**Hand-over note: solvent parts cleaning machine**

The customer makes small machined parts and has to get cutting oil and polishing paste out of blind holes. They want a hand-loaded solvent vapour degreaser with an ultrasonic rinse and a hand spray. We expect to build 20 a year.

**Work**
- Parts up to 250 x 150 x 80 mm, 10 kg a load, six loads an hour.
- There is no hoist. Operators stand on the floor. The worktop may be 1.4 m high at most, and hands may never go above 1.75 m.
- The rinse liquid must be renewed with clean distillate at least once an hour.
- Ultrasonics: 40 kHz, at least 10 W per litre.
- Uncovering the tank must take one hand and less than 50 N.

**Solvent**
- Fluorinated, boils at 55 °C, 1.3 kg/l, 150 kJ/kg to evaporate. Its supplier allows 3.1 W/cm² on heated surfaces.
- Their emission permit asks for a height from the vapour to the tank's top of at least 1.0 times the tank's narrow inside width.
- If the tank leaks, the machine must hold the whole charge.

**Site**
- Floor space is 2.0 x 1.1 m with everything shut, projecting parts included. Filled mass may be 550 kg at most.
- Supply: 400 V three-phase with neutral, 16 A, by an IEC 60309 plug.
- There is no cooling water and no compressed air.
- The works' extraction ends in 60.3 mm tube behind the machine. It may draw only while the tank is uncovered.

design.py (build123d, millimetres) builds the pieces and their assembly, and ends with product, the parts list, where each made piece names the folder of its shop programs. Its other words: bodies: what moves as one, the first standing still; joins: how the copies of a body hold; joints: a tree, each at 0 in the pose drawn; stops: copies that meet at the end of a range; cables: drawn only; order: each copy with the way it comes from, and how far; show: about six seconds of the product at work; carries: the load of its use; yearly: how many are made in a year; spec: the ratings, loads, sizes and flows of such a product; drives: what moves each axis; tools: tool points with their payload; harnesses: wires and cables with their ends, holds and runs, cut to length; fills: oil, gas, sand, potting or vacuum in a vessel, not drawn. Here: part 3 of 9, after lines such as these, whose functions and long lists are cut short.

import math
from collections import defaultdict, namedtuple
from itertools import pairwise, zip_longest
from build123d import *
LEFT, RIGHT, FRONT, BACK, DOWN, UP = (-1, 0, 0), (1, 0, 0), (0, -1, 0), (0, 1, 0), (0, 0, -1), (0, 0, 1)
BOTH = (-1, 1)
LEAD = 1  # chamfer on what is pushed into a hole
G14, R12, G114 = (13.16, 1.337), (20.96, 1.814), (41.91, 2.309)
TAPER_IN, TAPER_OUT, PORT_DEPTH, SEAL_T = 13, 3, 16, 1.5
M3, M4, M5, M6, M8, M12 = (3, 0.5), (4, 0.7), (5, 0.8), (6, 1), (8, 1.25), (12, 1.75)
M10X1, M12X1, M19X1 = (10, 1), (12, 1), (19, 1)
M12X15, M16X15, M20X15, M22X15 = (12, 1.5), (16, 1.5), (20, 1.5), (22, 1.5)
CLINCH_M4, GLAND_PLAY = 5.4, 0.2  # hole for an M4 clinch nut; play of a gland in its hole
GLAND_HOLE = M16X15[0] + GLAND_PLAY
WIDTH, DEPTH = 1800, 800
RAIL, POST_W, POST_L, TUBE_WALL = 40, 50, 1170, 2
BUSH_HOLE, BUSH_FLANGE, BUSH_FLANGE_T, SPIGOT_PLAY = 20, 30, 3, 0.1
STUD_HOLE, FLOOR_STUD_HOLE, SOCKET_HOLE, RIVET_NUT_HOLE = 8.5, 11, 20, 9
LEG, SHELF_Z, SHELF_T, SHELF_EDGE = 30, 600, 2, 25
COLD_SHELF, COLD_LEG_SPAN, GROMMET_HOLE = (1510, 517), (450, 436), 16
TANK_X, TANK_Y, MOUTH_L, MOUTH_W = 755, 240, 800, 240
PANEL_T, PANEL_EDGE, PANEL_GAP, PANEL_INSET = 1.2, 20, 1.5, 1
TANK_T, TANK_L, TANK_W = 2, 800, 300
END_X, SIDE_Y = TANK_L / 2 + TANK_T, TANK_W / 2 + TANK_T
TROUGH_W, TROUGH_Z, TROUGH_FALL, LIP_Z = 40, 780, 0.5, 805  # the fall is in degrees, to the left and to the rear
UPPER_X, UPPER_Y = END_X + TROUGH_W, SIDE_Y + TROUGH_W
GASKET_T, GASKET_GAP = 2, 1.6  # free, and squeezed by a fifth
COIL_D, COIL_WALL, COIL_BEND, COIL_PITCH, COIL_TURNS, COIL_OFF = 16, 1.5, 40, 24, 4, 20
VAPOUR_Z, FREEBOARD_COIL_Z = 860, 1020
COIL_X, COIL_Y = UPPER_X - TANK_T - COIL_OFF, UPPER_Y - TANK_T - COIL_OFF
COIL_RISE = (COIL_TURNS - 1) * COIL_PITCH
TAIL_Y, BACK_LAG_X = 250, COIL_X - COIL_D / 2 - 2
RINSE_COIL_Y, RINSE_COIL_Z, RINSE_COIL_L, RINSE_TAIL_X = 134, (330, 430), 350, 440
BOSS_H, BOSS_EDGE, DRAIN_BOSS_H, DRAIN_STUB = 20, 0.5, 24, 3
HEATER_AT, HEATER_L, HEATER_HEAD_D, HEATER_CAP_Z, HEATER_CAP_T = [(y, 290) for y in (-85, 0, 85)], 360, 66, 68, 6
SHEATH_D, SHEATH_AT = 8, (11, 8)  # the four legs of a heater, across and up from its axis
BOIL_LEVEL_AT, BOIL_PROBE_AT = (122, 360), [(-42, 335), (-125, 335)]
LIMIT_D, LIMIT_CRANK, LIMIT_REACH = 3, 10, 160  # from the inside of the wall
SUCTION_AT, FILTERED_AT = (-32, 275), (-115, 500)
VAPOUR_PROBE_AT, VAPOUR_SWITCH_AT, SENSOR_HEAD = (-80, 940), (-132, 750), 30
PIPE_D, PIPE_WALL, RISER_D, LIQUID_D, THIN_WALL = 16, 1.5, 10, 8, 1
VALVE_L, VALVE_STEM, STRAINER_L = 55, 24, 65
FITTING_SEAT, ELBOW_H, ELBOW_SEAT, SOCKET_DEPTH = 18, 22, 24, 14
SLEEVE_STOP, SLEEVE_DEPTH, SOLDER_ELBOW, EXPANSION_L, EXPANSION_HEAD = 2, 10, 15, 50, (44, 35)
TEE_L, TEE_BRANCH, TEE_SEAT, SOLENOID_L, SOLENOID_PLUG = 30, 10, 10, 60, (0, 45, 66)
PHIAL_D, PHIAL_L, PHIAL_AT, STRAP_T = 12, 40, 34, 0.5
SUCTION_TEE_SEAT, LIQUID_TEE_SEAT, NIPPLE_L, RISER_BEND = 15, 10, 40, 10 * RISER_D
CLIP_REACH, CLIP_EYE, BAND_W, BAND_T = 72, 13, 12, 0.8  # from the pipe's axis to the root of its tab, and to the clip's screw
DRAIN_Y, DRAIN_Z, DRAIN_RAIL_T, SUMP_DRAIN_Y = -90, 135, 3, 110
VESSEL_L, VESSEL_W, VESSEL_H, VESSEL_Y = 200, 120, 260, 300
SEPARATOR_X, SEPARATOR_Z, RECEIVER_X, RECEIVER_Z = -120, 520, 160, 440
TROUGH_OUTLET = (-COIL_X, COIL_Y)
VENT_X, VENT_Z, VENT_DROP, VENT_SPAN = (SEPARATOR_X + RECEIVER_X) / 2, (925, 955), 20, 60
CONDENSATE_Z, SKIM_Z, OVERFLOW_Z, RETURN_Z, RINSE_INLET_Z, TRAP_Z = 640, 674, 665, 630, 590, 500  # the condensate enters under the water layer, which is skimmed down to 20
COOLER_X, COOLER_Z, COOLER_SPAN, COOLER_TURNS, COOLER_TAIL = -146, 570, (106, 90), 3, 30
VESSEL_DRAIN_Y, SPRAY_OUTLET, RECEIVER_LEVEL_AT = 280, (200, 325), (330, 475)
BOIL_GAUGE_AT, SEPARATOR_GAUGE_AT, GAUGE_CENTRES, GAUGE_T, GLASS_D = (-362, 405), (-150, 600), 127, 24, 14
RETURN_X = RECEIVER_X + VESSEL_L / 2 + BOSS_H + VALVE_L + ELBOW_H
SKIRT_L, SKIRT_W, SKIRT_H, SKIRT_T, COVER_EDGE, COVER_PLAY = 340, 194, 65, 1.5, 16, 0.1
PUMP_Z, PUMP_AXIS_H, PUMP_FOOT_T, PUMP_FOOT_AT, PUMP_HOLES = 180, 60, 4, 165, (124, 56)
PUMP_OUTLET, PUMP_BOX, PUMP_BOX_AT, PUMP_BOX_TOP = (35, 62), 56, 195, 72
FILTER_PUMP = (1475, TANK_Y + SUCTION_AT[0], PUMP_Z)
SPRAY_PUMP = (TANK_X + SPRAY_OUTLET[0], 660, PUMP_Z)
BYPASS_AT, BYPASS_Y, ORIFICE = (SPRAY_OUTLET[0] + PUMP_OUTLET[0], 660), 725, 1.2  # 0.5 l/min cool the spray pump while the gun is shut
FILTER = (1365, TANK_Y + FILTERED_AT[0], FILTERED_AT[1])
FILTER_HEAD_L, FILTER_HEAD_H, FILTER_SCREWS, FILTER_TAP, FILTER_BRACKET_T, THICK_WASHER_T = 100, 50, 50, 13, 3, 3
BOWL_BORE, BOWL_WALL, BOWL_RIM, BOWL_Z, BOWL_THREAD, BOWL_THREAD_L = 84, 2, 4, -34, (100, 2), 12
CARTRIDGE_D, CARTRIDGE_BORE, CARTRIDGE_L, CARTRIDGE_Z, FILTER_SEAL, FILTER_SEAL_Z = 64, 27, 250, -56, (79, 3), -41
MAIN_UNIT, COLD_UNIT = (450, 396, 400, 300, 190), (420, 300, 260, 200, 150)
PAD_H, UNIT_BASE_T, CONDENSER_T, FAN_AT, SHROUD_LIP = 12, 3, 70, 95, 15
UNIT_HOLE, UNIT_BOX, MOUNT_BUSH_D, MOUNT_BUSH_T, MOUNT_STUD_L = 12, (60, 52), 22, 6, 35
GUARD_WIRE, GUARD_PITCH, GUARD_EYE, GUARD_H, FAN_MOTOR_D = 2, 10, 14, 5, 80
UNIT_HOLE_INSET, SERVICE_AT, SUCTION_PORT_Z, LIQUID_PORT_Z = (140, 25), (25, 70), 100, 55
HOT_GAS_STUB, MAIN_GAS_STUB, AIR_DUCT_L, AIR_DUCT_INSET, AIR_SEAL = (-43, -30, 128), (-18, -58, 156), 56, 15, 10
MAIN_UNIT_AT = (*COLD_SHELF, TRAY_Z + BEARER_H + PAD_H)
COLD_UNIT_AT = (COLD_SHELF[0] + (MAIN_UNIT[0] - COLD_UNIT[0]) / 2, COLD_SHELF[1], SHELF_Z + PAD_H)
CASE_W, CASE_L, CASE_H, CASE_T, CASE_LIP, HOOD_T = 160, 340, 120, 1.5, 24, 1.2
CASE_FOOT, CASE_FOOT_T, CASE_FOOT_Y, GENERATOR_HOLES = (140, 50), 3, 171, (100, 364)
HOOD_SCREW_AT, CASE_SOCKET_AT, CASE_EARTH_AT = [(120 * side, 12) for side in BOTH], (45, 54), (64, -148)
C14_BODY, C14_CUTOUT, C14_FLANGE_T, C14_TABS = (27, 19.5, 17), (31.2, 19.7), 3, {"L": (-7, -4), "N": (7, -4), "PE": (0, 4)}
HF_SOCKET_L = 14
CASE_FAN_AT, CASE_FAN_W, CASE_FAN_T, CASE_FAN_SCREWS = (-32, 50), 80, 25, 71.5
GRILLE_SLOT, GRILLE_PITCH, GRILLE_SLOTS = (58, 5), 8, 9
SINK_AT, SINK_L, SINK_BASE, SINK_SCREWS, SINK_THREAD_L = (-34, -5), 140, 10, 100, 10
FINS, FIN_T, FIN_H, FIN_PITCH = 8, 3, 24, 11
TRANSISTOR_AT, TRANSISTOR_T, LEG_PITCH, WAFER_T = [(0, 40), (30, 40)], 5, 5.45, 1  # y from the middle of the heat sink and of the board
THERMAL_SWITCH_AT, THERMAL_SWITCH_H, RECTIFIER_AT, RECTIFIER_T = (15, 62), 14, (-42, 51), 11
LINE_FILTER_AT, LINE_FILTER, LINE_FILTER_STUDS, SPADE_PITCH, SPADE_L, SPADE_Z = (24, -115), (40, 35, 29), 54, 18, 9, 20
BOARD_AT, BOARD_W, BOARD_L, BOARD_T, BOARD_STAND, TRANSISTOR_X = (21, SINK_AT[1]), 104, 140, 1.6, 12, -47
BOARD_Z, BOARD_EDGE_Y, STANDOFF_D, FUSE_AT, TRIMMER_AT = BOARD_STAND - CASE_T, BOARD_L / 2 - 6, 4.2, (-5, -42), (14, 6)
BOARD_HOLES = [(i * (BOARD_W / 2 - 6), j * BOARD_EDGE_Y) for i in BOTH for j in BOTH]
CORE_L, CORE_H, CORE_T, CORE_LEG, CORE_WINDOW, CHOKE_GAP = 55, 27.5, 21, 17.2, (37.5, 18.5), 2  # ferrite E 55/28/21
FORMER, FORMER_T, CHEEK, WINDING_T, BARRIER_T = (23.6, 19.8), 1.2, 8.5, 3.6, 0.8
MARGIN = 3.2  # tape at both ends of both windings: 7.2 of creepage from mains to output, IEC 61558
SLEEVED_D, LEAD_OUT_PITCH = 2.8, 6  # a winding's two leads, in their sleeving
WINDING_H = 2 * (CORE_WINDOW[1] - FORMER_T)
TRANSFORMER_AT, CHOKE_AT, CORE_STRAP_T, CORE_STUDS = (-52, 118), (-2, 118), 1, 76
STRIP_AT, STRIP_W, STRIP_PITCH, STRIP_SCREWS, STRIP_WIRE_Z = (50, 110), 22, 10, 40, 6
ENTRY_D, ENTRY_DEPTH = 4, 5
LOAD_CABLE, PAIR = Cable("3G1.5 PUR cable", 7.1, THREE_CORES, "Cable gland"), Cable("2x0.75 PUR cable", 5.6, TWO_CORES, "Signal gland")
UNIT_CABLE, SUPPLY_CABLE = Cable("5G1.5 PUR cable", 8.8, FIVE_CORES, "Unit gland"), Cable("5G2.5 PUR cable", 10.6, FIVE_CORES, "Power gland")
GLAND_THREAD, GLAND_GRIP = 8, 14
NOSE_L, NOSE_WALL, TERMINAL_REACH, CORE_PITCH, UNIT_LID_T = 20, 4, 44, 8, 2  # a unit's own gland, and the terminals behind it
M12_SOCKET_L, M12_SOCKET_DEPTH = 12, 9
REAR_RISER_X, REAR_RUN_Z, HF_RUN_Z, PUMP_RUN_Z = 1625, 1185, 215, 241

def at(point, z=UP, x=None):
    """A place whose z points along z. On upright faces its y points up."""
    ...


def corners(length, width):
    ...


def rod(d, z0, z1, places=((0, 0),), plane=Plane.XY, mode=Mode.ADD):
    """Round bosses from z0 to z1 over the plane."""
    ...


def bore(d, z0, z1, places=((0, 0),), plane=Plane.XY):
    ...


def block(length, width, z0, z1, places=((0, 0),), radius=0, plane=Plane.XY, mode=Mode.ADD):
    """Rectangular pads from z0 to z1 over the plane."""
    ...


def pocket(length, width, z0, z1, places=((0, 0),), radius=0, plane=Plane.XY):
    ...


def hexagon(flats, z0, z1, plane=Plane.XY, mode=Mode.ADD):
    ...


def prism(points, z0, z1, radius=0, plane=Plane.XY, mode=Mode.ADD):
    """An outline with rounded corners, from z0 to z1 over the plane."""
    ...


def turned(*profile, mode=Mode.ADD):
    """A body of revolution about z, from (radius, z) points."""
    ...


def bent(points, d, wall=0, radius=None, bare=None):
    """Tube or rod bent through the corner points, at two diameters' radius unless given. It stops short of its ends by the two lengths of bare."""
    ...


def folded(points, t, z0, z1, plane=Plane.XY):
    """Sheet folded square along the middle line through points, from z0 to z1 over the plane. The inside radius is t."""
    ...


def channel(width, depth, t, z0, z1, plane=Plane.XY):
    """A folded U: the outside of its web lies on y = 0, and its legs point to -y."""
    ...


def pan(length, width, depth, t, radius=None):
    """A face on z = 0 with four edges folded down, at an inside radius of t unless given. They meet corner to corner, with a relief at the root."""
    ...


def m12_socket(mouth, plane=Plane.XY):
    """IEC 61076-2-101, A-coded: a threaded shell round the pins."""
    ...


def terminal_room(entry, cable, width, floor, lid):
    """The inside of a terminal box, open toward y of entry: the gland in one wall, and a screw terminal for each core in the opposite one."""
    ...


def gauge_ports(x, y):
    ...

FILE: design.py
def make_level_switch():
    with BuildPart() as switch:
        turned((0, SENSOR_HEAD - M12_SOCKET_L), (8, SENSOR_HEAD - M12_SOCKET_L), (8, TAPER_OUT), (R12[0] / 2, TAPER_OUT), (R12[0] / 2, -TAPER_IN), (4, -TAPER_IN), (4, -36), (8.5, -39), (8.5, -78), (6, -81), (0, -81))
        hexagon(27, TAPER_OUT, TAPER_OUT + 8)
        m12_socket(SENSOR_HEAD)
    return switch.part


def make_temperature_probe():
    with BuildPart() as probe:
        turned((0, SENSOR_HEAD), (5, SENSOR_HEAD), (5, 0), (G14[0] / 2, 0), (G14[0] / 2, -12), (3, -12), (3, -56), (0, -58))
        hexagon(19, 0, 8)
        m12_socket(SENSOR_HEAD)
    return probe.part


# Where the limit probe lies on the middle heater's upper leg: y and z in the tank
LIMIT_TIP = (HEATER_AT[1][0] - SHEATH_AT[0], HEATER_AT[1][1] + SHEATH_AT[1] + (SHEATH_D + LIMIT_D) / 2)


def make_limit_probe():
    """Its soft sheath is pushed through its gland, and cranked down onto the part of a heater that comes dry first."""
    wall, across, down = -SEAL_T - BOSS_H - TANK_T, BOIL_PROBE_AT[0][0] - LIMIT_TIP[0], LIMIT_TIP[1] - BOIL_PROBE_AT[0][1]
    with BuildPart() as probe:
        bent([(0, 0, SENSOR_HEAD), (0, 0, wall - LIMIT_CRANK), (across, down, wall - LIMIT_CRANK), (across, down, wall - LIMIT_REACH)], LIMIT_D, radius=3 * LIMIT_D)
        m12_socket(SENSOR_HEAD)
    return probe.part


def make_probe_gland():
    with BuildPart() as gland:
        rod(G14[0], -12, 0)
        hexagon(19, 0, 7)
        hexagon(12, 7, 17)
        bore(LIMIT_D, -12, 17)
    return gland.part


GLASS_L = GAUGE_CENTRES - 19


def make_gauge_body():
    axis = [(0, GAUGE_T / 2)]
    with BuildPart() as body:
        block(30, GAUGE_CENTRES + 30, 0, GAUGE_T, radius=4)
        pocket(20, GAUGE_CENTRES - 30, 3, GAUGE_T, radius=3)
        bore(GLASS_D, -GLASS_L / 2, GLASS_L / 2, axis, Plane.XZ)
        bore(6, -GAUGE_CENTRES / 2, GAUGE_CENTRES / 2, axis, Plane.XZ)
        bore(G14[0] + SPIGOT_PLAY, 0, GAUGE_T, gauge_ports(0, 0))
    return body.part


def make_gauge_glass():
    with BuildPart() as glass:
        rod(GLASS_D, -GLASS_L / 2, GLASS_L / 2)
        bore(GLASS_D - 4, -GLASS_L / 2, GLASS_L / 2)
    return glass.part


def make_gauge_bolt():
    """A hollow bolt: it holds the gauge, and lets the solvent into the glass."""
    with BuildPart() as bolt:
        rod(G14[0], -12, GAUGE_T)
        hexagon(19, GAUGE_T, GAUGE_T + 7)
        bore(7, -12, GAUGE_T / 2 + 4)
        bore(6, -GAUGE_T, GAUGE_T, [(0, GAUGE_T / 2)], Plane.XZ)
    return bolt.part


def make_ball_valve():
    with BuildPart() as body:
        rod(R12[0], -TAPER_IN, TAPER_OUT)
        hexagon(28, TAPER_OUT, VALVE_L)
        rod(35, VALVE_STEM - 15, VALVE_STEM + 15)
        rod(16, 0, 25, [(VALVE_STEM, 0)], Plane.ZX)
        bore(13, -TAPER_IN, VALVE_L)
        bore(R12[0], VALVE_L - 15, VALVE_L)  # Rp1/2 port; its flat face also takes a G1/2 hose tail with a washer
        bore(8.1, 0, 25, [(VALVE_STEM, 0)], Plane.ZX)
        with Locations((0, 0, VALVE_STEM)):
            Sphere(12.05, mode=Mode.SUBTRACT)
    return body.part


def make_valve_lever():
    """Ball, stem and lever; the lever lies along the ball's bore."""
    with BuildPart() as lever:
        Sphere(12)
        rod(8, 8, 31, plane=Plane.ZX)
        block(68, 16, 25.2, 28.2, [(26, 0)], 7, Plane.ZX)
        bore(13, -12, 12)
    return lever.part


def make_drain_plug():
    with BuildPart() as plug:
        rod(R12[0], -TAPER_IN, TAPER_OUT)
        hexagon(22, TAPER_OUT, TAPER_OUT + 8)
    return plug.part


def tube_fitting(thread, flats, d, orifice=0):
    end, shoulder = (-TAPER_IN, TAPER_OUT) if thread == R12 else (-12, 0)
    with BuildPart() as fitting:
        rod(thread[0], end, shoulder)
        hexagon(flats, shoulder, shoulder + 7)
        rod(d + 5, shoulder + 7, 13)
        hexagon(flats, 13, FITTING_SEAT + SOCKET_DEPTH)
        bore(orifice or d - 3, end, -10)
        bore(d - 3, -10, FITTING_SEAT)
        bore(d, FITTING_SEAT, FITTING_SEAT + SOCKET_DEPTH)
    return fitting.part


def make_straight_fitting():
    return tube_fitting(R12, 27, PIPE_D)


def make_riser_head_fitting():
    return tube_fitting(G14, 19, RISER_D)


def make_orifice_fitting():
    return tube_fitting(G14, 19, RISER_D, ORIFICE)

def make_riser_tee():
    legs = [plane.shift_origin((0, 0, ELBOW_H)) for plane in (Plane.XY.offset(ELBOW_H), Plane.YZ)]
    with BuildPart() as tee:
        rod(R12[0], -TAPER_IN, TAPER_OUT)
        hexagon(27, TAPER_OUT, TAPER_OUT + 5)
        block(16, 16, 6, ELBOW_H + 8, radius=3)
        for leg in legs:
            rod(RISER_D + 4, 0, 13, plane=leg)
            hexagon(19, 13, FITTING_SEAT + SOCKET_DEPTH, leg)
        bore(RISER_D - 2, -TAPER_IN, ELBOW_H + 5)
        for leg in legs:
            bore(RISER_D - 3, 0, FITTING_SEAT, plane=leg)
            bore(RISER_D, FITTING_SEAT, FITTING_SEAT + SOCKET_DEPTH, plane=leg)
    return tee.part


def make_elbow_fitting():
    branch = Plane.YZ.shift_origin((0, 0, ELBOW_H))
    with BuildPart() as elbow:
        rod(R12[0], -TAPER_IN, TAPER_OUT)
        hexagon(27, TAPER_OUT, TAPER_OUT + 5)
        block(22, 22, 6, ELBOW_H + 11, radius=4)
        rod(20, 0, 20, plane=branch)
        hexagon(25, 19, ELBOW_SEAT + SOCKET_DEPTH, branch)
        bore(13, -TAPER_IN, ELBOW_H + 7)
        bore(12, 0, ELBOW_SEAT, plane=branch)
        bore(PIPE_D, ELBOW_SEAT, ELBOW_SEAT + SOCKET_DEPTH, plane=branch)
    return elbow.part


def make_pipe_clip(d):
    """A P clip: its screw stands on the origin, and the pipe runs along y."""
    eye = [(CLIP_EYE, d / 2 + BAND_T)]
    with BuildPart() as clip:
        rod(d + 2 * BAND_T, -BAND_W / 2, BAND_W / 2, eye, Plane.XZ)
        block(CLIP_EYE + BAND_W / 2, BAND_W, 0, BAND_T, [(CLIP_EYE / 2 - BAND_W / 4, 0)])
        bore(d, -BAND_W / 2, BAND_W / 2, eye, Plane.XZ)
        bore(5.3, 0, BAND_T)
    return clip.part


def make_strainer():
    leg = Plane((0, 0, 42), x_dir=RIGHT, z_dir=(0, -2, -1))
    with BuildPart() as body:
        rod(R12[0], -TAPER_IN, TAPER_OUT)
        rod(28, TAPER_OUT, STRAINER_L)
        hexagon(30, STRAINER_L - 12, STRAINER_L)
        rod(24, 0, 44, plane=leg)
        hexagon(26, 44, 52, leg)
        bore(14, -TAPER_IN, STRAINER_L)
        bore(R12[0], STRAINER_L - 15, STRAINER_L)
    return body.part


PUMP_LID_Y = PUMP_BOX_TOP - UNIT_LID_T
PUMP_ENTRY = at((-PUMP_BOX / 2, PUMP_RUN_Z - PUMP_Z, PUMP_BOX_AT), LEFT, UP)


def make_pump():
    """A magnet-coupled centrifugal pump: the inlet lies on z = 0, the outlet points to +y."""
    outlet = [(PUMP_OUTLET[0], 0)]
    with BuildPart() as case:
        turned((0, 0), (17, 0), (17, 18), (44, 18), (48, 22), (48, 54), (40, 58), (40, 96), (50, 100), (50, 232), (42, 240), (0, 240))
        rod(32, 30, PUMP_OUTLET[1], outlet, Plane.ZX)
        block(70, 50, PUMP_FOOT_T - PUMP_AXIS_H, -40, [(PUMP_FOOT_AT, 0)], plane=Plane.ZX)
        block(PUMP_HOLES[1] + 24, PUMP_HOLES[0] + 20, -PUMP_AXIS_H, PUMP_FOOT_T - PUMP_AXIS_H, [(PUMP_FOOT_AT, 0)], 5, Plane.ZX)
        block(PUMP_BOX, PUMP_BOX, 38, PUMP_LID_Y, [(PUMP_BOX_AT, 0)], 4, Plane.ZX)  # terminal box
        terminal_room(PUMP_ENTRY, LOAD_CABLE, 42, 9, PUMP_LID_Y - PUMP_ENTRY.position.Y)
        bore(7, -PUMP_AXIS_H, PUMP_FOOT_T - PUMP_AXIS_H, [(PUMP_FOOT_AT + z, x) for x, z in corners(*PUMP_HOLES)], Plane.ZX)
        turned((0, 0), (R12[0] / 2, 0), (R12[0] / 2, 15), (8, 15), (8, 26), (41, 26), (41, 45), (15.05, 45), (15.05, 85.1), (0, 85.1), mode=Mode.SUBTRACT)
        bore(13, 30, PUMP_OUTLET[1], outlet, Plane.ZX)
        bore(R12[0], PUMP_OUTLET[1] - 15, PUMP_OUTLET[1], outlet, Plane.ZX)
    return case.part


def make_pump_impeller():
    with BuildPart() as impeller:
        rod(74, 41, 44.5)
        rod(30, 44.5, 85)  # driven magnet
        with BuildSketch(Plane.XY.offset(26.5)):
            with PolarLocations(23, 6):
                Rectangle(26, 2.5, rotation=30)
        extrude(amount=14.5)
    return impeller.part


def make_filter_head():
    """The solvent enters at +x and runs down round the cartridge; it leaves up the middle and by -x."""
    half, spigot, groove = FILTER_HEAD_H / 2, (BOWL_BORE - SPIGOT_PLAY) / 2, BOWL_BORE / 2 - 0.8 * FILTER_SEAL[1]
    collar = [(BOWL_THREAD[0] / 2, BOWL_Z + BOWL_THREAD_L), (BOWL_THREAD[0] / 2, BOWL_Z), (spigot, BOWL_Z)]
    seal = [(spigot, FILTER_SEAL_Z + 2), (groove, FILTER_SEAL_Z + 2), (groove, FILTER_SEAL_Z - 2), (spigot, FILTER_SEAL_Z - 2)]
    seat = [(spigot, CARTRIDGE_Z + 8), (20, CARTRIDGE_Z + 8), (20, CARTRIDGE_Z), (13, CARTRIDGE_Z), (13, CARTRIDGE_Z - 8), (0, CARTRIDGE_Z - 8)]
    with BuildPart() as head:
        turned((0, half), (spigot, half), (spigot, BOWL_Z + BOWL_THREAD_L), *collar, *seal, *seat)
        rod(36, -FILTER_HEAD_L / 2, FILTER_HEAD_L / 2, plane=Plane.YZ)
        bore(13, CARTRIDGE_Z - 8, 0, [(28, 0), (0, 0)])
        bore(14, 20, FILTER_HEAD_L / 2, plane=Plane.YZ)
        bore(14, -FILTER_HEAD_L / 2, 8, plane=Plane.YZ)
        for side in BOTH:
            bore(R12[0], side * (FILTER_HEAD_L / 2 - 14), side * FILTER_HEAD_L / 2, plane=Plane.YZ)
            bore(M6[0], half - FILTER_TAP, half, [(side * FILTER_SCREWS / 2, 0)])
    return head.part


def make_filter_bowl():
    inside, outside, seat = BOWL_BORE / 2, BOWL_BORE / 2 + BOWL_WALL, CARTRIDGE_Z - CARTRIDGE_L
    with BuildPart() as bowl:
        turned((inside, BOWL_Z), (outside + BOWL_RIM, BOWL_Z), (outside + BOWL_RIM, BOWL_Z - BOWL_RIM), (outside, BOWL_Z - BOWL_RIM), (outside, seat), (32, seat - 12), (0, seat - 12),
               (0, seat + 8), (13, seat + 8), (13, seat), (20, seat), (20, seat - 10), (31, seat - 10), (inside, seat + 1))
    return bowl.part


def make_filter_ring():
    """The ring nut that draws the bowl up to the head."""
    rim, top = BOWL_Z - BOWL_RIM, BOWL_Z + BOWL_THREAD_L
    with BuildPart() as ring:
        rod(BOWL_THREAD[0] + 10, rim - 5, top)
        pocket(4, 8, rim - 5, top, PolarLocations(BOWL_THREAD[0] / 2 + 5, 6).local_locations)  # for a hook spanner
        bore(BOWL_THREAD[0], rim, top)
        bore(BOWL_BORE + 2 * BOWL_WALL + 0.5, rim - 5, rim)
    return ring.part


def make_filter_seal():
    with BuildPart() as ring:
        Torus(sum(FILTER_SEAL) / 2, FILTER_SEAL[1] / 2)
    return ring.part


def make_filter_cartridge():
    pleats, ends = 18, (10 - CARTRIDGE_L, -10)
    star = [tuple(place.position * (0.6 if k % 2 else 1))[:2] for k, place in enumerate(PolarLocations(CARTRIDGE_D / 2 - 1, 2 * pleats))]
    with BuildPart() as cartridge:
        rod(CARTRIDGE_D, -CARTRIDGE_L, ends[0])
        prism(star, *ends)
        rod(CARTRIDGE_D, ends[1], 0)
        pocket(12, 1.5, *ends, PolarLocations(CARTRIDGE_BORE / 2 + 4, pleats, 180 / pleats).local_locations)
        bore(CARTRIDGE_BORE, -CARTRIDGE_L, 0)
    return cartridge.part


# ---- Refrigeration: the origin of a unit is the middle of its base, and its condenser faces +x

def unit_holes(size):
    return corners(size[0] - 2 * UNIT_HOLE_INSET[0], size[1] - 2 * UNIT_HOLE_INSET[1])


def fan_centre(size):
    return (size[0] / 2 - FAN_AT, 0, UNIT_BASE_T + size[2] / 2)


def guard_screws(size):
    return [tuple(place.position)[:2] for place in PolarLocations(size[3] / 2 + GUARD_PITCH + GUARD_EYE, 4, 45)]


def service_port(size, z):
    return (SERVICE_AT[0] - size[0] / 2, SERVICE_AT[1], z)


def compressor_top(size):
    length, width, _, _, d = size
    return (d / 2 + 5 - length / 2, 45 + d / 2 - width / 2, 1.4 * d)


def terminal_box(size):
    """The middle of its front, where its lid lies."""
    x, y, top = compressor_top(size)
    return (x, y - size[4] / 2 - 30, round(0.6 * top) + 25)


def condenser(size):
    """Base, finned condenser with its shroud, and the fan motor on its pedestal."""
    length, width, height, fan, _ = size
    face, (hub, _, axis) = length / 2, fan_centre(size)
    with BuildPart() as unit:
        block(length, width, 0, UNIT_BASE_T)
        bore(UNIT_HOLE, 0, UNIT_BASE_T, unit_holes(size))
        block(width, height, hub - SHROUD_LIP, face, [(0, axis)], plane=Plane.YZ)
        bore(fan + 10, hub - SHROUD_LIP, face - CONDENSER_T, [(0, axis)], Plane.YZ)
        bore(M5[0], hub - SHROUD_LIP, hub, [(y, axis + z) for y, z in guard_screws(size)], Plane.YZ)
        pocket(9, height - 30, face - CONDENSER_T, face, [(y, axis) for y in range(18 - width // 2, width // 2 - 17, 12)], plane=Plane.YZ)
        rod(FAN_MOTOR_D, hub - 75, hub - 20, [(0, axis)], Plane.YZ)
        block(6, 60, UNIT_BASE_T, axis, [(hub - 50, 0)])
        bore(10.1, hub - 60, hub - 20, [(0, axis)], Plane.YZ)
    return unit.part


def unit_entry(size):
    """The cable enters the terminal box from below."""
    return at(moved(terminal_box(size), (0, 12, -UNIT_BOX[1] / 2), 1), DOWN)


def compressor(size, stub, cable):
    """Hermetic compressor, liquid receiver with its drier, and the two service valves, piped together. Hot gas leaves by the stub on the discharge."""
    length, width, height, _, d = size
    x, y, top = compressor_top(size)
    port_x, port_y, _ = service_port(size, 0)
    bottle = (port_x + 130, port_y + 5)
    with BuildPart() as unit:
        rod(d, UNIT_BASE_T, top, [(x, y)])
        fillet(unit.edges().sort_by(Axis.Z)[-1], 0.35 * d)
        fillet(unit.edges().sort_by(Axis.Z)[0], 0.15 * d)
        rod(d + 8, 0.55 * top, 0.55 * top + 8, [(x, y)])
        block(*UNIT_BOX, -44, 0, radius=4, plane=Plane(at(terminal_box(size), FRONT)))  # terminal box with the pressure switches
        terminal_room(unit_entry(size), cable, 46, 12, 12)
        rod(64, UNIT_BASE_T, 0.6 * height, [bottle])
        fillet(unit.edges().filter_by(GeomType.CIRCLE).sort_by_distance((*bottle, 0.6 * height))[0], 20)
        block(26, 30, UNIT_BASE_T, SUCTION_PORT_Z + 16, [(port_x, port_y + SLEEVE_DEPTH - 15)], 3)
        rod(8, port_x, bottle[0], [(port_y - 10, LIQUID_PORT_Z)], Plane.YZ)
        rod(34, port_x + 28, port_x + 86, [(port_y - 10, LIQUID_PORT_Z)], Plane.YZ)
        bent([(port_x, port_y - 10, SUCTION_PORT_Z), (port_x, port_y - 10, 0.72 * top), (x, y, 0.72 * top)], 14)
        bent([(x, y, 0.5 * top), (x + d / 2 + 25, y, 0.5 * top), (x + d / 2 + 25, 60 - width / 2, 22), (length / 2 - FAN_AT - SHROUD_LIP, 60 - width / 2, 22)], 8, radius=10)
        bent([(*bottle, 22), (bottle[0] + 45, bottle[1] + 25, 22), (length / 2 - FAN_AT - SHROUD_LIP, bottle[1] + 25, 22)], 8)
        bore(COIL_D + 0.1, port_y, port_y + SLEEVE_DEPTH, [(SUCTION_PORT_Z, port_x)], Plane.ZX)
        bore(LIQUID_D + 0.1, port_y, port_y + SLEEVE_DEPTH, [(LIQUID_PORT_Z, port_x)], Plane.ZX)
        rod(LIQUID_D + 3, 0.5 * top - 5, stub[2] + SLEEVE_DEPTH, [stub[:2]])
        bore(LIQUID_D + 0.1, stub[2], stub[2] + SLEEVE_DEPTH, [stub[:2]])
    return unit.part


def fan(size):
    radius = size[3] / 2
    with BuildPart() as wheel:
        for angle in range(0, 360, 72):
            blade = Plane(Rot(0, 0, angle) * Rot(20, 0, 0))
            prism([(15, -12), (0.95 * radius, -0.3 * radius), (0.95 * radius, 0.3 * radius), (15, 12)], -0.75, 0.75, 8, blade)
        rod(60, -12, 12)
        rod(10, -60, -12)
    return wheel.part


def make_fan_guard(size):
    """Wire rings round the motor, welded on four spokes whose eyes stand on the shroud."""
    eyes = guard_screws(size)
    with BuildPart() as guard:
        rod(GUARD_EYE, 0, GUARD_H, eyes)
        for eye in eyes:
            rod(1.5 * GUARD_WIRE, (FAN_MOTOR_D + GUARD_PITCH) / 2, math.hypot(*eye), plane=Plane((0, 0, 1.5 * GUARD_WIRE), z_dir=eye))
        with BuildSketch(Plane.XZ):
            with Locations(*[(r, GUARD_H) for r in range(FAN_MOTOR_D // 2 + GUARD_PITCH, size[3] // 2 + GUARD_PITCH + 1, GUARD_PITCH)]):
                Circle(GUARD_WIRE / 2)
        revolve(axis=Axis.Z)
        bore(5.5, 0, GUARD_H, eyes)
    return guard.part


def make_main_condenser():
    return condenser(MAIN_UNIT)


def make_main_compressor():
    return compressor(MAIN_UNIT, MAIN_GAS_STUB, UNIT_CABLE)


def make_main_fan():
    return fan(MAIN_UNIT)


def make_freeboard_condenser():
    return condenser(COLD_UNIT)


def make_freeboard_compressor():
    return compressor(COLD_UNIT, HOT_GAS_STUB, LOAD_CABLE)


def make_freeboard_fan():
    return fan(COLD_UNIT)


def air_duct(size):
    """Two of these halves lead the room's air from the side panel to a condenser, so that its fan does not draw the warm air back."""
    top = size[2] / 2 - AIR_DUCT_INSET
    with BuildPart() as half:
        channel(size[1] - 2 * AIR_DUCT_INSET, top, PANEL_T, -AIR_DUCT_L, 0, Plane((0, top, 0)))
    return half.part


def make_main_air_duct():
    return air_duct(MAIN_UNIT)


def make_freeboard_air_duct():
    return air_duct(COLD_UNIT)


def make_air_seal(size):
    width, height = (side - 2 * AIR_DUCT_INSET for side in size[1:3])
    with BuildPart() as seal:
        block(width + AIR_SEAL, height + AIR_SEAL, 0, AIR_SEAL)
        pocket(width - AIR_SEAL, height - AIR_SEAL, 0, AIR_SEAL)
    return seal.part


def make_rubber_mount():
    return ring_of(40, 10, PAD_H)


def make_mount_bush():
    """It keeps a unit's base from touching the stud and its washer."""
    with BuildPart() as bush:
        rod(MOUNT_BUSH_D, 0, MOUNT_BUSH_T)
        rod(UNIT_HOLE, -UNIT_BASE_T, 0)
        bore(M8[0] + 0.4, -UNIT_BASE_T, MOUNT_BUSH_T)
    return bush.part


def make_shelf_grommet():
    with BuildPart() as grommet:
        rod(GROMMET_HOLE, -SHELF_T, 0)
        rod(GROMMET_HOLE + 4, 0, 2)
        rod(GROMMET_HOLE + 2, -SHELF_T - 2, -SHELF_T)
        bore(LIQUID_D, -SHELF_T - 2, 2)
    return grommet.part


def make_expansion_valve():
    """The coil's tail ends on z = 0, the liquid line on z = EXPANSION_L."""
    middle = [(EXPANSION_L / 2, 0)]
    with BuildPart() as valve:
        rod(20, -SLEEVE_DEPTH, 14)
        block(24, 26, 12, EXPANSION_L - 12, radius=3)
        rod(12, EXPANSION_L - 14, EXPANSION_L + SLEEVE_DEPTH)
        rod(16, -30, 30, middle, Plane.ZX)
        rod(EXPANSION_HEAD[0], EXPANSION_HEAD[1] - 5, EXPANSION_HEAD[1] + 5, middle, Plane.ZX)  # diaphragm head
        bore(COIL_D + 0.1, -SLEEVE_DEPTH, 0)
        bore(5, 0, EXPANSION_L)
        bore(LIQUID_D + 0.1, EXPANSION_L, EXPANSION_L + SLEEVE_DEPTH)
    return valve.part


def make_valve_phial():
    with BuildPart() as phial:
        rod(PHIAL_D, -PHIAL_L / 2, PHIAL_L / 2)
        fillet(phial.edges().filter_by(GeomType.CIRCLE), 3)
    return phial.part


def make_sensor_strap(sensor, tube):
    """It goes round a sensor, which lies on the origin, and the tube under it."""
    pitch = (sensor + tube) / 2
    lean = math.asin((tube - sensor) / 2 / pitch)
    with BuildPart() as strap:
        for grow, mode in ((STRAP_T, Mode.ADD), (0, Mode.SUBTRACT)):
            rounds = ((sensor / 2 + grow, 0), (tube / 2 + grow, -pitch))
            flank = [(r * math.cos(lean), y + r * math.sin(lean)) for r, y in rounds]
            prism([*((-x, y) for x, y in flank), *flank[::-1]], -BAND_W / 2, BAND_W / 2, mode=mode)
            for r, y in rounds:
                rod(2 * r, -BAND_W / 2, BAND_W / 2, [(0, y)], mode=mode)
    return strap.part


def make_hot_gas_tee():
    """The coil's tail ends on z = 0; the expansion valve sits on the spigot, and hot gas enters between them."""
    branch = [(TEE_BRANCH, 0)]
    with BuildPart() as tee:
        rod(COIL_D + 3, -SLEEVE_DEPTH, TEE_L - SLEEVE_DEPTH)
        rod(COIL_D, 0, TEE_L)
        rod(LIQUID_D + 3, 0, TEE_SEAT + SLEEVE_DEPTH, branch, Plane.ZX)
        bore(COIL_D - 2, 0, TEE_L)
        bore(COIL_D + 0.1, -SLEEVE_DEPTH, 0)
        bore(LIQUID_D - 2, 0, TEE_SEAT, branch, Plane.ZX)
        bore(LIQUID_D + 0.1, TEE_SEAT, TEE_SEAT + SLEEVE_DEPTH, branch, Plane.ZX)
    return tee.part


def make_solenoid_valve():
    """One tube ends on z = 0, the other on z = SOLENOID_L."""
    middle = [(SOLENOID_L / 2, 0)]
    with BuildPart() as valve:
        rod(12, -SLEEVE_DEPTH, SOLENOID_L + SLEEVE_DEPTH)
        block(30, 24, -10, 14, middle, 3, Plane.ZX)
        rod(14, 14, 68, middle, Plane.ZX)
        block(40, 36, 22, 64, middle, 6, Plane.ZX)  # coil
        block(28, 28, SOLENOID_L / 2, SOLENOID_PLUG[2], [SOLENOID_PLUG[:2]], 3)  # the moulded plug of its lead, EN 175301-803 form A
        bore(3, 0, SOLENOID_L)
        bore(LIQUID_D + 0.1, -SLEEVE_DEPTH, 0)
        bore(LIQUID_D + 0.1, SOLENOID_L, SOLENOID_L + SLEEVE_DEPTH)
    return valve.part


def make_capacity_regulator():
    """It lets hot gas into the condensing coil when the suction falls below +3 C. Its tubes end on z = 0 and z = SOLENOID_L."""
    middle = [(SOLENOID_L / 2, 0)]
    with BuildPart() as valve:
        rod(12, -SLEEVE_DEPTH, SOLENOID_L + SLEEVE_DEPTH)
        block(34, 30, -14, 16, middle, 3, Plane.ZX)
        rod(30, 16, 80, middle, Plane.ZX)  # bellows and spring
        rod(18, 80, 92, middle, Plane.ZX)  # cap of the setting screw
        bore(4, 0, SOLENOID_L)
        bore(LIQUID_D + 0.1, -SLEEVE_DEPTH, 0)
        bore(LIQUID_D + 0.1, SOLENOID_L, SOLENOID_L + SLEEVE_DEPTH)
    return valve.part


def make_solder_tee(d, seat):
    """Its run lies along z and its branch along x; each tube ends at seat from the middle."""
    legs = (Plane.XY, Plane.YX, Plane.YZ)
    with BuildPart() as tee:
        rod(d + 3, -seat - SLEEVE_DEPTH, seat + SLEEVE_DEPTH)
        rod(d + 2.5, 0, seat + SLEEVE_DEPTH, plane=Plane.YZ)
        bore(d - 2, -seat, seat)
        bore(d - 2.5, 0, seat, plane=Plane.YZ)
        for leg in legs:
            bore(d + 0.1, seat, seat + SLEEVE_DEPTH, plane=leg)
    return tee.part


def make_solder_sleeve():
    with BuildPart() as sleeve:
        rod(COIL_D + 3, -SLEEVE_DEPTH, SLEEVE_STOP + SLEEVE_DEPTH)
        bore(COIL_D - 2, 0, SLEEVE_STOP)
        bore(COIL_D + 0.1, -SLEEVE_DEPTH, 0)
        bore(COIL_D + 0.1, SLEEVE_STOP, SLEEVE_STOP + SLEEVE_DEPTH)
    return sleeve.part


def make_solder_elbow():
    """One tube ends on z = 0, the other on x = SOLDER_ELBOW."""
    branch = Plane.YZ.shift_origin((0, 0, SOLDER_ELBOW))
    with BuildPart() as elbow:
        bent([(0, 0, -SLEEVE_DEPTH), (0, 0, SOLDER_ELBOW), (SOLDER_ELBOW + SLEEVE_DEPTH, 0, SOLDER_ELBOW)], COIL_D + 3, 2.5, SOLDER_ELBOW - 2)
        bore(COIL_D + 0.1, -SLEEVE_DEPTH, 0)
        bore(COIL_D + 0.1, SOLDER_ELBOW, SOLDER_ELBOW + SLEEVE_DEPTH, plane=branch)
    return elbow.part


# ---- Ultrasonic generator

FAN_SCREW_AT = corners(CASE_FAN_SCREWS, CASE_FAN_SCREWS)
SINK_SCREW_AT = [(-SINK_BASE / 2, side * SINK_SCREWS / 2) for side in BOTH]
STRIP_SCREW_AT = [(side * STRIP_SCREWS / 2, 0) for side in BOTH]
STANDOFF_AT = [(x + i, y + j) for (x, y), holes in ((BOARD_AT, BOARD_HOLES), (STRIP_AT, STRIP_SCREW_AT)) for i, j in holes]
CHASSIS_STUD_AT = [(x, y + side * span / 2) for (x, y), span in ((TRANSFORMER_AT, CORE_STUDS), (CHOKE_AT, CORE_STUDS), (LINE_FILTER_AT, LINE_FILTER_STUDS)) for side in BOTH]
CHASSIS = at((0, 0, -CASE_T), DOWN)


def make_generator_chassis():
    """Floor, end walls and two lips for the hood. The air enters by the front grille and leaves by the rear one."""
    floor = Plane(CHASSIS.inverse())
    ends, sides, fan = (Plane(floor.location * place) for place in (at((0, 0, 0), FRONT), at((0, 0, 0), RIGHT), at((CASE_FAN_AT[0], 0, CASE_FAN_AT[1]), FRONT)))
    with BuildPart() as chassis:
        pan(CASE_W, CASE_L, CASE_H + CASE_T, CASE_T)
        pocket(CASE_W, CASE_L - 2 * CASE_T, CASE_LIP, CASE_H, plane=floor)
        for side in BOTH:
            block(CASE_W, CASE_H - CASE_LIP - 1, side * (CASE_L / 2 - CASE_T), side * CASE_L / 2, [(0, (CASE_H + CASE_LIP + 1) / 2)], CASE_T, ends)
        pocket(*GRILLE_SLOT, -CASE_L, CASE_L, GridLocations(0, GRILLE_PITCH, 1, GRILLE_SLOTS).local_locations, 2, fan)
        bore(4.5, 0, CASE_L, FAN_SCREW_AT, fan)
        bore(GLAND_HOLE, -CASE_L, 0, [CASE_SOCKET_AT], ends)
        pocket(*C14_CUTOUT, 0, CASE_L, [CASE_SOCKET_AT], 1, ends)
        bore(CLINCH_M4, -CASE_W, CASE_W, HOOD_SCREW_AT, sides)
        bore(STANDOFF_D, -CASE_T, 0, STANDOFF_AT, floor)  # for M3 clinch standoffs
        bore(M4[0], -CASE_T, 0, CHASSIS_STUD_AT, floor)  # for M4 clinch studs
        bore(4.5, -CASE_T, 0, [(SINK_AT[0] + x, SINK_AT[1] + y) for x, y in SINK_SCREW_AT], floor)
    return chassis.part


def make_generator_foot():
    with BuildPart() as foot:
        block(*CASE_FOOT, 0, CASE_FOOT_T, [(0, CASE_FOOT_Y - GENERATOR_HOLES[1] / 2)], 5)
        bore(FLOOR_STUD_HOLE, 0, CASE_FOOT_T, [(side * GENERATOR_HOLES[0] / 2, 0) for side in BOTH])
    return foot.part


def make_generator_hood():
    with BuildPart() as hood:
        channel(CASE_W + COVER_PLAY + 2 * HOOD_T, CASE_H + HOOD_T - 2, HOOD_T, -CASE_L / 2, CASE_L / 2, Plane.XZ)
        bore(4.5, -CASE_W, CASE_W, [(y, z - CASE_H - HOOD_T) for y, z in HOOD_SCREW_AT], Plane.YZ)
        bore(8, -HOOD_T, 0, [TRIMMER_AT], Plane(Pos(BOARD_AT)))  # an insulated tool sets the frequency through it
    return hood.part


def make_generator_inlet():
    """IEC 60320 C14, with a tab of 6.3 behind each pin. The barbs of two spring arms reach 0.5 behind the panel."""
    length, width, depth = C14_BODY
    arm = [(0, -depth), (2, 2 - depth), (2, -8), (2.6, -CASE_T), (2, -CASE_T), (2, -0.3), (1, -0.3), (1, 3 - depth), (0, 3 - depth)]
    with BuildPart() as inlet:
        block(36, 24, 0, C14_FLANGE_T, radius=3)
        block(length, width, -depth, 0, radius=1)
        chamfer(inlet.edges().group_by(Axis.Z)[0], 0.8)
        block(6.3, 0.8, -depth - SPADE_L, -depth, C14_TABS.values())
        pocket(24.5, 16.5, C14_FLANGE_T - 17, C14_FLANGE_T, radius=1)
        block(2, 4, C14_FLANGE_T - 17, C14_FLANGE_T - 2, [(x, y / 2) for x, y in C14_TABS.values()])
        for side in BOTH:
            prism([(side * (length / 2 + x), z) for x, z in arm], -4, 4, plane=Plane.XZ)
    return inlet.part


def make_generator_socket():
    """IEC 61076-2-111, M12 S-coded, with sockets; its earth contact takes the lead's screen."""
    with BuildPart() as socket:
        rod(M16X15[0], -GLAND_THREAD, 0)
        chamfer(socket.edges().sort_by(Axis.Z)[0], LEAD)
        hexagon(19, 0, 4)
        rod(15, 4, HF_SOCKET_L)
        bore(M12X1[0], HF_SOCKET_L - M12_SOCKET_DEPTH, HF_SOCKET_L)
        rod(8.1, 0, HF_SOCKET_L)  # its contact carrier
    return socket.part


def make_generator_fan_frame():
    """The air runs along z; four struts carry the stator."""
    with BuildPart() as frame:
        block(CASE_FAN_W, CASE_FAN_W, 0, CASE_FAN_T, radius=4)
        bore(CASE_FAN_W - 4, 0, CASE_FAN_T)
        block(CASE_FAN_W, 4, CASE_FAN_T - 3, CASE_FAN_T)
        block(4, CASE_FAN_W, CASE_FAN_T - 3, CASE_FAN_T)
        turned((2.05, 4.1), (15, 4.1), (15, 21), (19, 21), (19, CASE_FAN_T), (2.05, CASE_FAN_T))
        bore(4.5, 0, CASE_FAN_T, FAN_SCREW_AT)
    return frame.part


def make_generator_fan():
    with BuildPart() as wheel:
        for angle in range(0, 360, 72):
            prism([(17, -7), (35, -12), (35, 12), (17, 7)], -0.6, 0.6, 2, Plane(Pos(0, 0, 11) * Rot(0, 0, angle) * Rot(-35, 0, 0)))
        turned((0, 2), (19, 2), (19, 20), (15.5, 20), (15.5, 4), (2, 4), (2, 21), (0, 21))
    return wheel.part


def sink_outline():
    """The extrusion's section, as z and x; its face lies on x = 0."""
    fins = [(k * FIN_PITCH + z, -SINK_BASE - x) for k in range(FINS) for z, x in ((0, 0), (0, FIN_H), (FIN_T, FIN_H), (FIN_T, 0))]
    return [(fins[-1][0], 0), (0, 0), *fins[1:-1]]


def make_heat_sink():
    with BuildPart() as sink:
        prism(sink_outline(), -SINK_L / 2, SINK_L / 2, FIN_T / 3, Plane.ZX)
        bore(M3[0], -SINK_BASE, 0, TRANSISTOR_AT, Plane.YZ)
        bore(M4[0], -SINK_BASE, 0, [THERMAL_SWITCH_AT, RECTIFIER_AT], Plane.YZ)
        bore(M4[0], 0, SINK_THREAD_L, SINK_SCREW_AT)
        bore(M4[0] - M4[1], 0, SINK_THREAD_L + 2, SINK_SCREW_AT)
    return sink.part


def make_insulating_wafer():
    with BuildPart() as wafer:
        block(22, 28, 0, WAFER_T, [(0, -5)])
        bore(3.2, 0, WAFER_T)
    return wafer.part


def make_power_transistor():
    """TO-247: its back lies on z = 0, and its legs are cranked out to the board."""
    reach, end = BOARD_AT[0] + TRANSISTOR_X - SINK_AT[0] - WAFER_T, BOARD_Z - 1.5 - TRANSISTOR_AT[0][1]
    leg = [(-14, 2.7), (-18, 2.7), (-24, reach), (end, reach)]
    with BuildPart() as transistor:
        block(16, 21, 0, TRANSISTOR_T, [(0, -4.5)])
        bore(3.6, 0, TRANSISTOR_T)
        for x in (-LEG_PITCH, 0, LEG_PITCH):
            prism([(y, z + 0.3 * side) for side in BOTH for y, z in leg[::side]], x - 0.65, x + 0.65, plane=Plane.YZ)
    return transistor.part


def make_thermal_switch():
    with BuildPart() as switch:
        rod(M4[0], -6, 0)
        hexagon(17, 0, 3)
        rod(15, 3, THERMAL_SWITCH_H)
    return switch.part


def make_bridge_rectifier():
    with BuildPart() as bridge:
        block(28.6, 28.6, 0, RECTIFIER_T, radius=3)
        block(6.3, 0.8, RECTIFIER_T, RECTIFIER_T + SPADE_L, corners(SPADE_PITCH, SPADE_PITCH))
        bore(5, 0, RECTIFIER_T)
    return bridge.part


def make_line_filter_can():
    """It is earthed by its flange."""
    length, width, height = LINE_FILTER
    with BuildPart() as can:
        block(length, width, 0, height, radius=3)
        block(16, LINE_FILTER_STUDS + 10, 0, CORE_STRAP_T, radius=5)
        pocket(length, width - 8, 2, height - 2)
        bore(4.5, 0, CORE_STRAP_T, [(0, side * LINE_FILTER_STUDS / 2) for side in BOTH])
    return can.part


def make_line_filter():
    """The potted choke and capacitors; the mains enters at +x."""
    length, width, height = LINE_FILTER
    with BuildPart() as potting:
        block(length + 4, width - 8, 2, height - 2)
        block(0.8, 6.3, -length / 2 - SPADE_L, length / 2 + SPADE_L, [(side * SPADE_PITCH / 2, SPADE_Z) for side in BOTH], plane=Plane.YZ)
    return potting.part


def make_generator_board():
    with BuildPart() as board:
        block(BOARD_W, BOARD_L, 0, BOARD_T)
        bore(3.2, 0, BOARD_T, BOARD_HOLES)
        bore(2.7, 0, BOARD_T, [FUSE_AT])
        bore(1.5, 0, BOARD_T, [(TRANSISTOR_X, y + k * LEG_PITCH) for y, _ in TRANSISTOR_AT for k in (-1, 0, 1)])
    return board.part


def make_core_half(gap=0):
    """Its outer legs end on z = 0; the middle one is ground back by half the gap."""
    with BuildPart() as core:
        block(CORE_T, CORE_L, 0, CORE_H)
        pocket(CORE_T, CORE_WINDOW[0], 0, CORE_WINDOW[1])
        block(CORE_T, CORE_LEG, gap / 2, CORE_WINDOW[1])
    return core.part


def make_coil_former():
    with BuildPart() as former:
        for side in BOTH:
            block(FORMER[0] + 2 * CHEEK, FORMER[1] + 2 * CHEEK, side * WINDING_H / 2, side * CORE_WINDOW[1], radius=2)
        pocket(CHEEK, 12, 0, CORE_H, [(side * (FORMER[0] + CHEEK) / 2, 0) for side in BOTH])  # the leads come out here
        block(*FORMER, -WINDING_H / 2, WINDING_H / 2, radius=FORMER_T)
        pocket(CORE_T + 0.4, CORE_LEG + 0.4, -CORE_H, CORE_H)
    return former.part


def winding(under, build, height=WINDING_H):
    """The room that a layer fills, over what lies under it on the former."""
    with BuildPart() as layer:
        for grow, mode in ((under + build, Mode.ADD), (under, Mode.SUBTRACT)):
            block(FORMER[0] + 2 * grow, FORMER[1] + 2 * grow, -height / 2, height / 2, radius=FORMER_T + grow, mode=mode)
    return layer.part


def make_primary_winding():
    return winding(0, WINDING_T, WINDING_H - 2 * MARGIN)


def lead_out_x(under):
    return (FORMER[0] + WINDING_T) / 2 + under


def margin(under):
    """The leads cross it in sleeving."""
    with BuildPart() as tape:
        add(winding(under, WINDING_T, MARGIN))
        bore(SLEEVED_D, -MARGIN / 2, MARGIN / 2, [(lead_out_x(under), side * LEAD_OUT_PITCH / 2) for side in BOTH])
    return tape.part


def make_primary_margin():
    return margin(0)


def make_winding_barrier():
    return winding(WINDING_T, BARRIER_T)


def make_secondary_winding():
    return winding(WINDING_T + BARRIER_T, WINDING_T, WINDING_H - 2 * MARGIN)


def make_secondary_margin():
    return margin(WINDING_T + BARRIER_T)


def make_choke_winding():
    return winding(0, WINDING_T)

def make_core_strap():
    t = CORE_STRAP_T
    half = [(CORE_STUDS / 2 + 8, t / 2), (CORE_L / 2 + t, t / 2), (CORE_L / 2 + t, 2 * CORE_H + GASKET_GAP + t / 2)]
    with BuildPart() as strap:
        folded([*half, *((-y, z) for y, z in reversed(half))], t, -CORE_T / 2, CORE_T / 2, Plane.YZ)
        bore(4.5, 0, t, [(0, side * CORE_STUDS / 2) for side in BOTH])
    return strap.part


def make_core_pad():
    with BuildPart() as pad:
        block(CORE_T, CORE_L - 5, 0, GASKET_T)
    return pad.part


def make_terminal_strip():
    poles = (-STRIP_PITCH, 0, STRIP_PITCH)
    with BuildPart() as strip:
        block(STRIP_SCREWS + 8, 12, 0, BOARD_T, radius=3)
        block(3 * STRIP_PITCH, STRIP_W, 0, 14, radius=1)
        bore(3.2, 0, BOARD_T, STRIP_SCREW_AT)
        for side in BOTH:
            bore(ENTRY_D, side * (STRIP_W / 2 - ENTRY_DEPTH), side * STRIP_W / 2, [(x, STRIP_WIRE_Z) for x in poles], Plane.XZ)
            bore(5, 10, 14, [(x, 7 * side) for x in poles])
    return strip.part


# ---- Pipes: the corners of each run in the machine; a pipe's origin is its first end

def tank(x, y, z):
    return (TANK_X + x, TANK_Y + y, z)


def moved(point, way, distance):
    return tuple(Vector(point) + Vector(way) * distance)


def drain_run(x, y, z):
    return [tank(x, y, z), tank(x, y, DRAIN_Z), tank(x, DRAIN_Y + DRAIN_STUB, DRAIN_Z)]


def loop_run(start, end, axis, reach):
    """Both ends point the same way along an axis, and the back of the loop lies at reach."""
    return [start, *(tuple(reach if k == axis else v for k, v in enumerate(p)) for p in (start, end)), end]


def vent_run(side, floor, z):
    """From under a vessel's lid, up between the two vessels, into the freeboard over the vapour line."""
    y, top = VESSEL_Y + side * VENT_SPAN / 2, floor + VESSEL_H - VENT_DROP
    return [tank(VENT_X + side * OVERFLOW_L / 2, y, top), tank(VENT_X, y, top), tank(VENT_X, y, z), tank(VENT_X, UPPER_Y, z)]


def cooler_run():
    """Round the separator's inlet side, from the top down; it falls one pitch along each rear run."""
    (left, front), (right, _), (_, rear), _ = ((COOLER_X + x, VESSEL_Y + y) for x, y in corners(*COOLER_SPAN))
    levels, tail = [COOLER_Z + k * COIL_PITCH for k in reversed(range(COOLER_TURNS))], VESSEL_Y + VESSEL_W / 2 + COOLER_TAIL
    turns = [tank(x, y, z) for z in levels for x, y in ((right, rear), (right, front), (left, front), (left, rear))]
    return [tank(right, tail, levels[0]), *turns[1:-1], tank(left, tail, levels[-1])]


MAIN_SUCTION, MAIN_LIQUID = (moved(MAIN_UNIT_AT, service_port(MAIN_UNIT, z), 1) for z in (SUCTION_PORT_Z, LIQUID_PORT_Z))
COLD_SUCTION, COLD_LIQUID = (moved(COLD_UNIT_AT, service_port(COLD_UNIT, z), 1) for z in (SUCTION_PORT_Z, LIQUID_PORT_Z))
MAIN_FAN, COLD_FAN = moved(MAIN_UNIT_AT, fan_centre(MAIN_UNIT), 1), moved(COLD_UNIT_AT, fan_centre(COLD_UNIT), 1)
MAIN_BOX, COLD_BOX = moved(MAIN_UNIT_AT, terminal_box(MAIN_UNIT), 1), moved(COLD_UNIT_AT, terminal_box(COLD_UNIT), 1)
COIL_INLET = [tank(-COIL_X, TAIL_Y, z + COIL_RISE / 2) for z in (VAPOUR_Z, FREEBOARD_COIL_Z)]
COIL_OUTLET = [tank(COIL_X, TAIL_Y, z - COIL_RISE / 2) for z in (VAPOUR_Z, FREEBOARD_COIL_Z)]
RINSE_TAILS = [tank(RINSE_TAIL_X, RINSE_COIL_Y, z) for z in RINSE_COIL_Z]
COOLER_TAILS = [cooler_run()[k] for k in (0, -1)]
EXPANSION_AT = [moved(p, BACK, TEE_L) for p in COIL_INLET]
MAIN_FEED, COLD_FEED = (moved(p, BACK, EXPANSION_L) for p in EXPANSION_AT)
MAIN_RETURN, COLD_RETURN, COOLER_FEED, COOLER_RETURN = (moved(p, BACK, SLEEVE_STOP) for p in COIL_OUTLET + COOLER_TAILS)
RINSE_RETURN, RINSE_FEED = (moved(p, (1, 1, 0), SOLDER_ELBOW) for p in RINSE_TAILS)
LINK_Y, SUCTION_Y, SUCTION_TEE_Y, MAIN_LIQUID_X, DEFROST_Z, CAPACITY_Z = 695, 650, 555, 1252, 1120, 960
LIQUID_Y = DEPTH - RAIL - CLIP_REACH
DEFROST_VALVE, DEFROST_INLET, HOT_GAS = (1310, LIQUID_Y, DEFROST_Z), moved(COIL_INLET[1], (0, TEE_BRANCH, TEE_SEAT), 1), moved(COLD_UNIT_AT, HOT_GAS_STUB, 1)
REGULATOR, CAPACITY_INLET, MAIN_GAS = (1320, LIQUID_Y, 490), moved(COIL_INLET[0], (0, TEE_BRANCH, TEE_SEAT), 1), moved(MAIN_UNIT_AT, MAIN_GAS_STUB, 1)
# The rinse coil has a branch of its own: liquid tee, solenoid valve, expansion valve, coil, suction tee
RINSE_EXPANSION = moved(RINSE_FEED, BACK, NIPPLE_L)
RINSE_VALVE = moved(RINSE_EXPANSION, BACK, EXPANSION_L + NIPPLE_L + SOLENOID_L)
LIQUID_TEE, SUCTION_TEE = (MAIN_LIQUID_X, LIQUID_Y, RINSE_FEED[2]), (RINSE_RETURN[0], SUCTION_TEE_Y, RINSE_RETURN[2])
TROUGH = Pos(tank(0, 0, TROUGH_Z)) * Rot(-TROUGH_FALL, -TROUGH_FALL, 0)
OUTLET_Z = round((TROUGH * Pos(*TROUGH_OUTLET, -TANK_T / 2)).position.Z)

SUCTION_PORT, FILTERED_PORT = (tank(END_X + BOSS_H, *p) for p in (SUCTION_AT, FILTERED_AT))
RETURN_PORT = tank(RECEIVER_X + VESSEL_L / 2 + BOSS_H, VESSEL_Y, RETURN_Z)
RINSE_INLET_PORT = tank(RETURN_X, SIDE_Y + BOSS_H, RINSE_INLET_Z)
SPRAY_PORT = tank(*SPRAY_OUTLET, RECEIVER_Z - TANK_T - BOSS_H)
BYPASS_PORT = tank(BYPASS_AT[0], VESSEL_Y + VESSEL_W / 2 + BOSS_H + SEAL_T, BYPASS_AT[1])
FILTER_PUMP_OUTLET, SPRAY_PUMP_OUTLET = ((x + PUMP_OUTLET[0], y, z + PUMP_OUTLET[1]) for x, y, z in (FILTER_PUMP, SPRAY_PUMP))
FILTER_OUTLET, FILTER_INLET = (moved(FILTER, way, FILTER_HEAD_L / 2) for way in (LEFT, RIGHT))
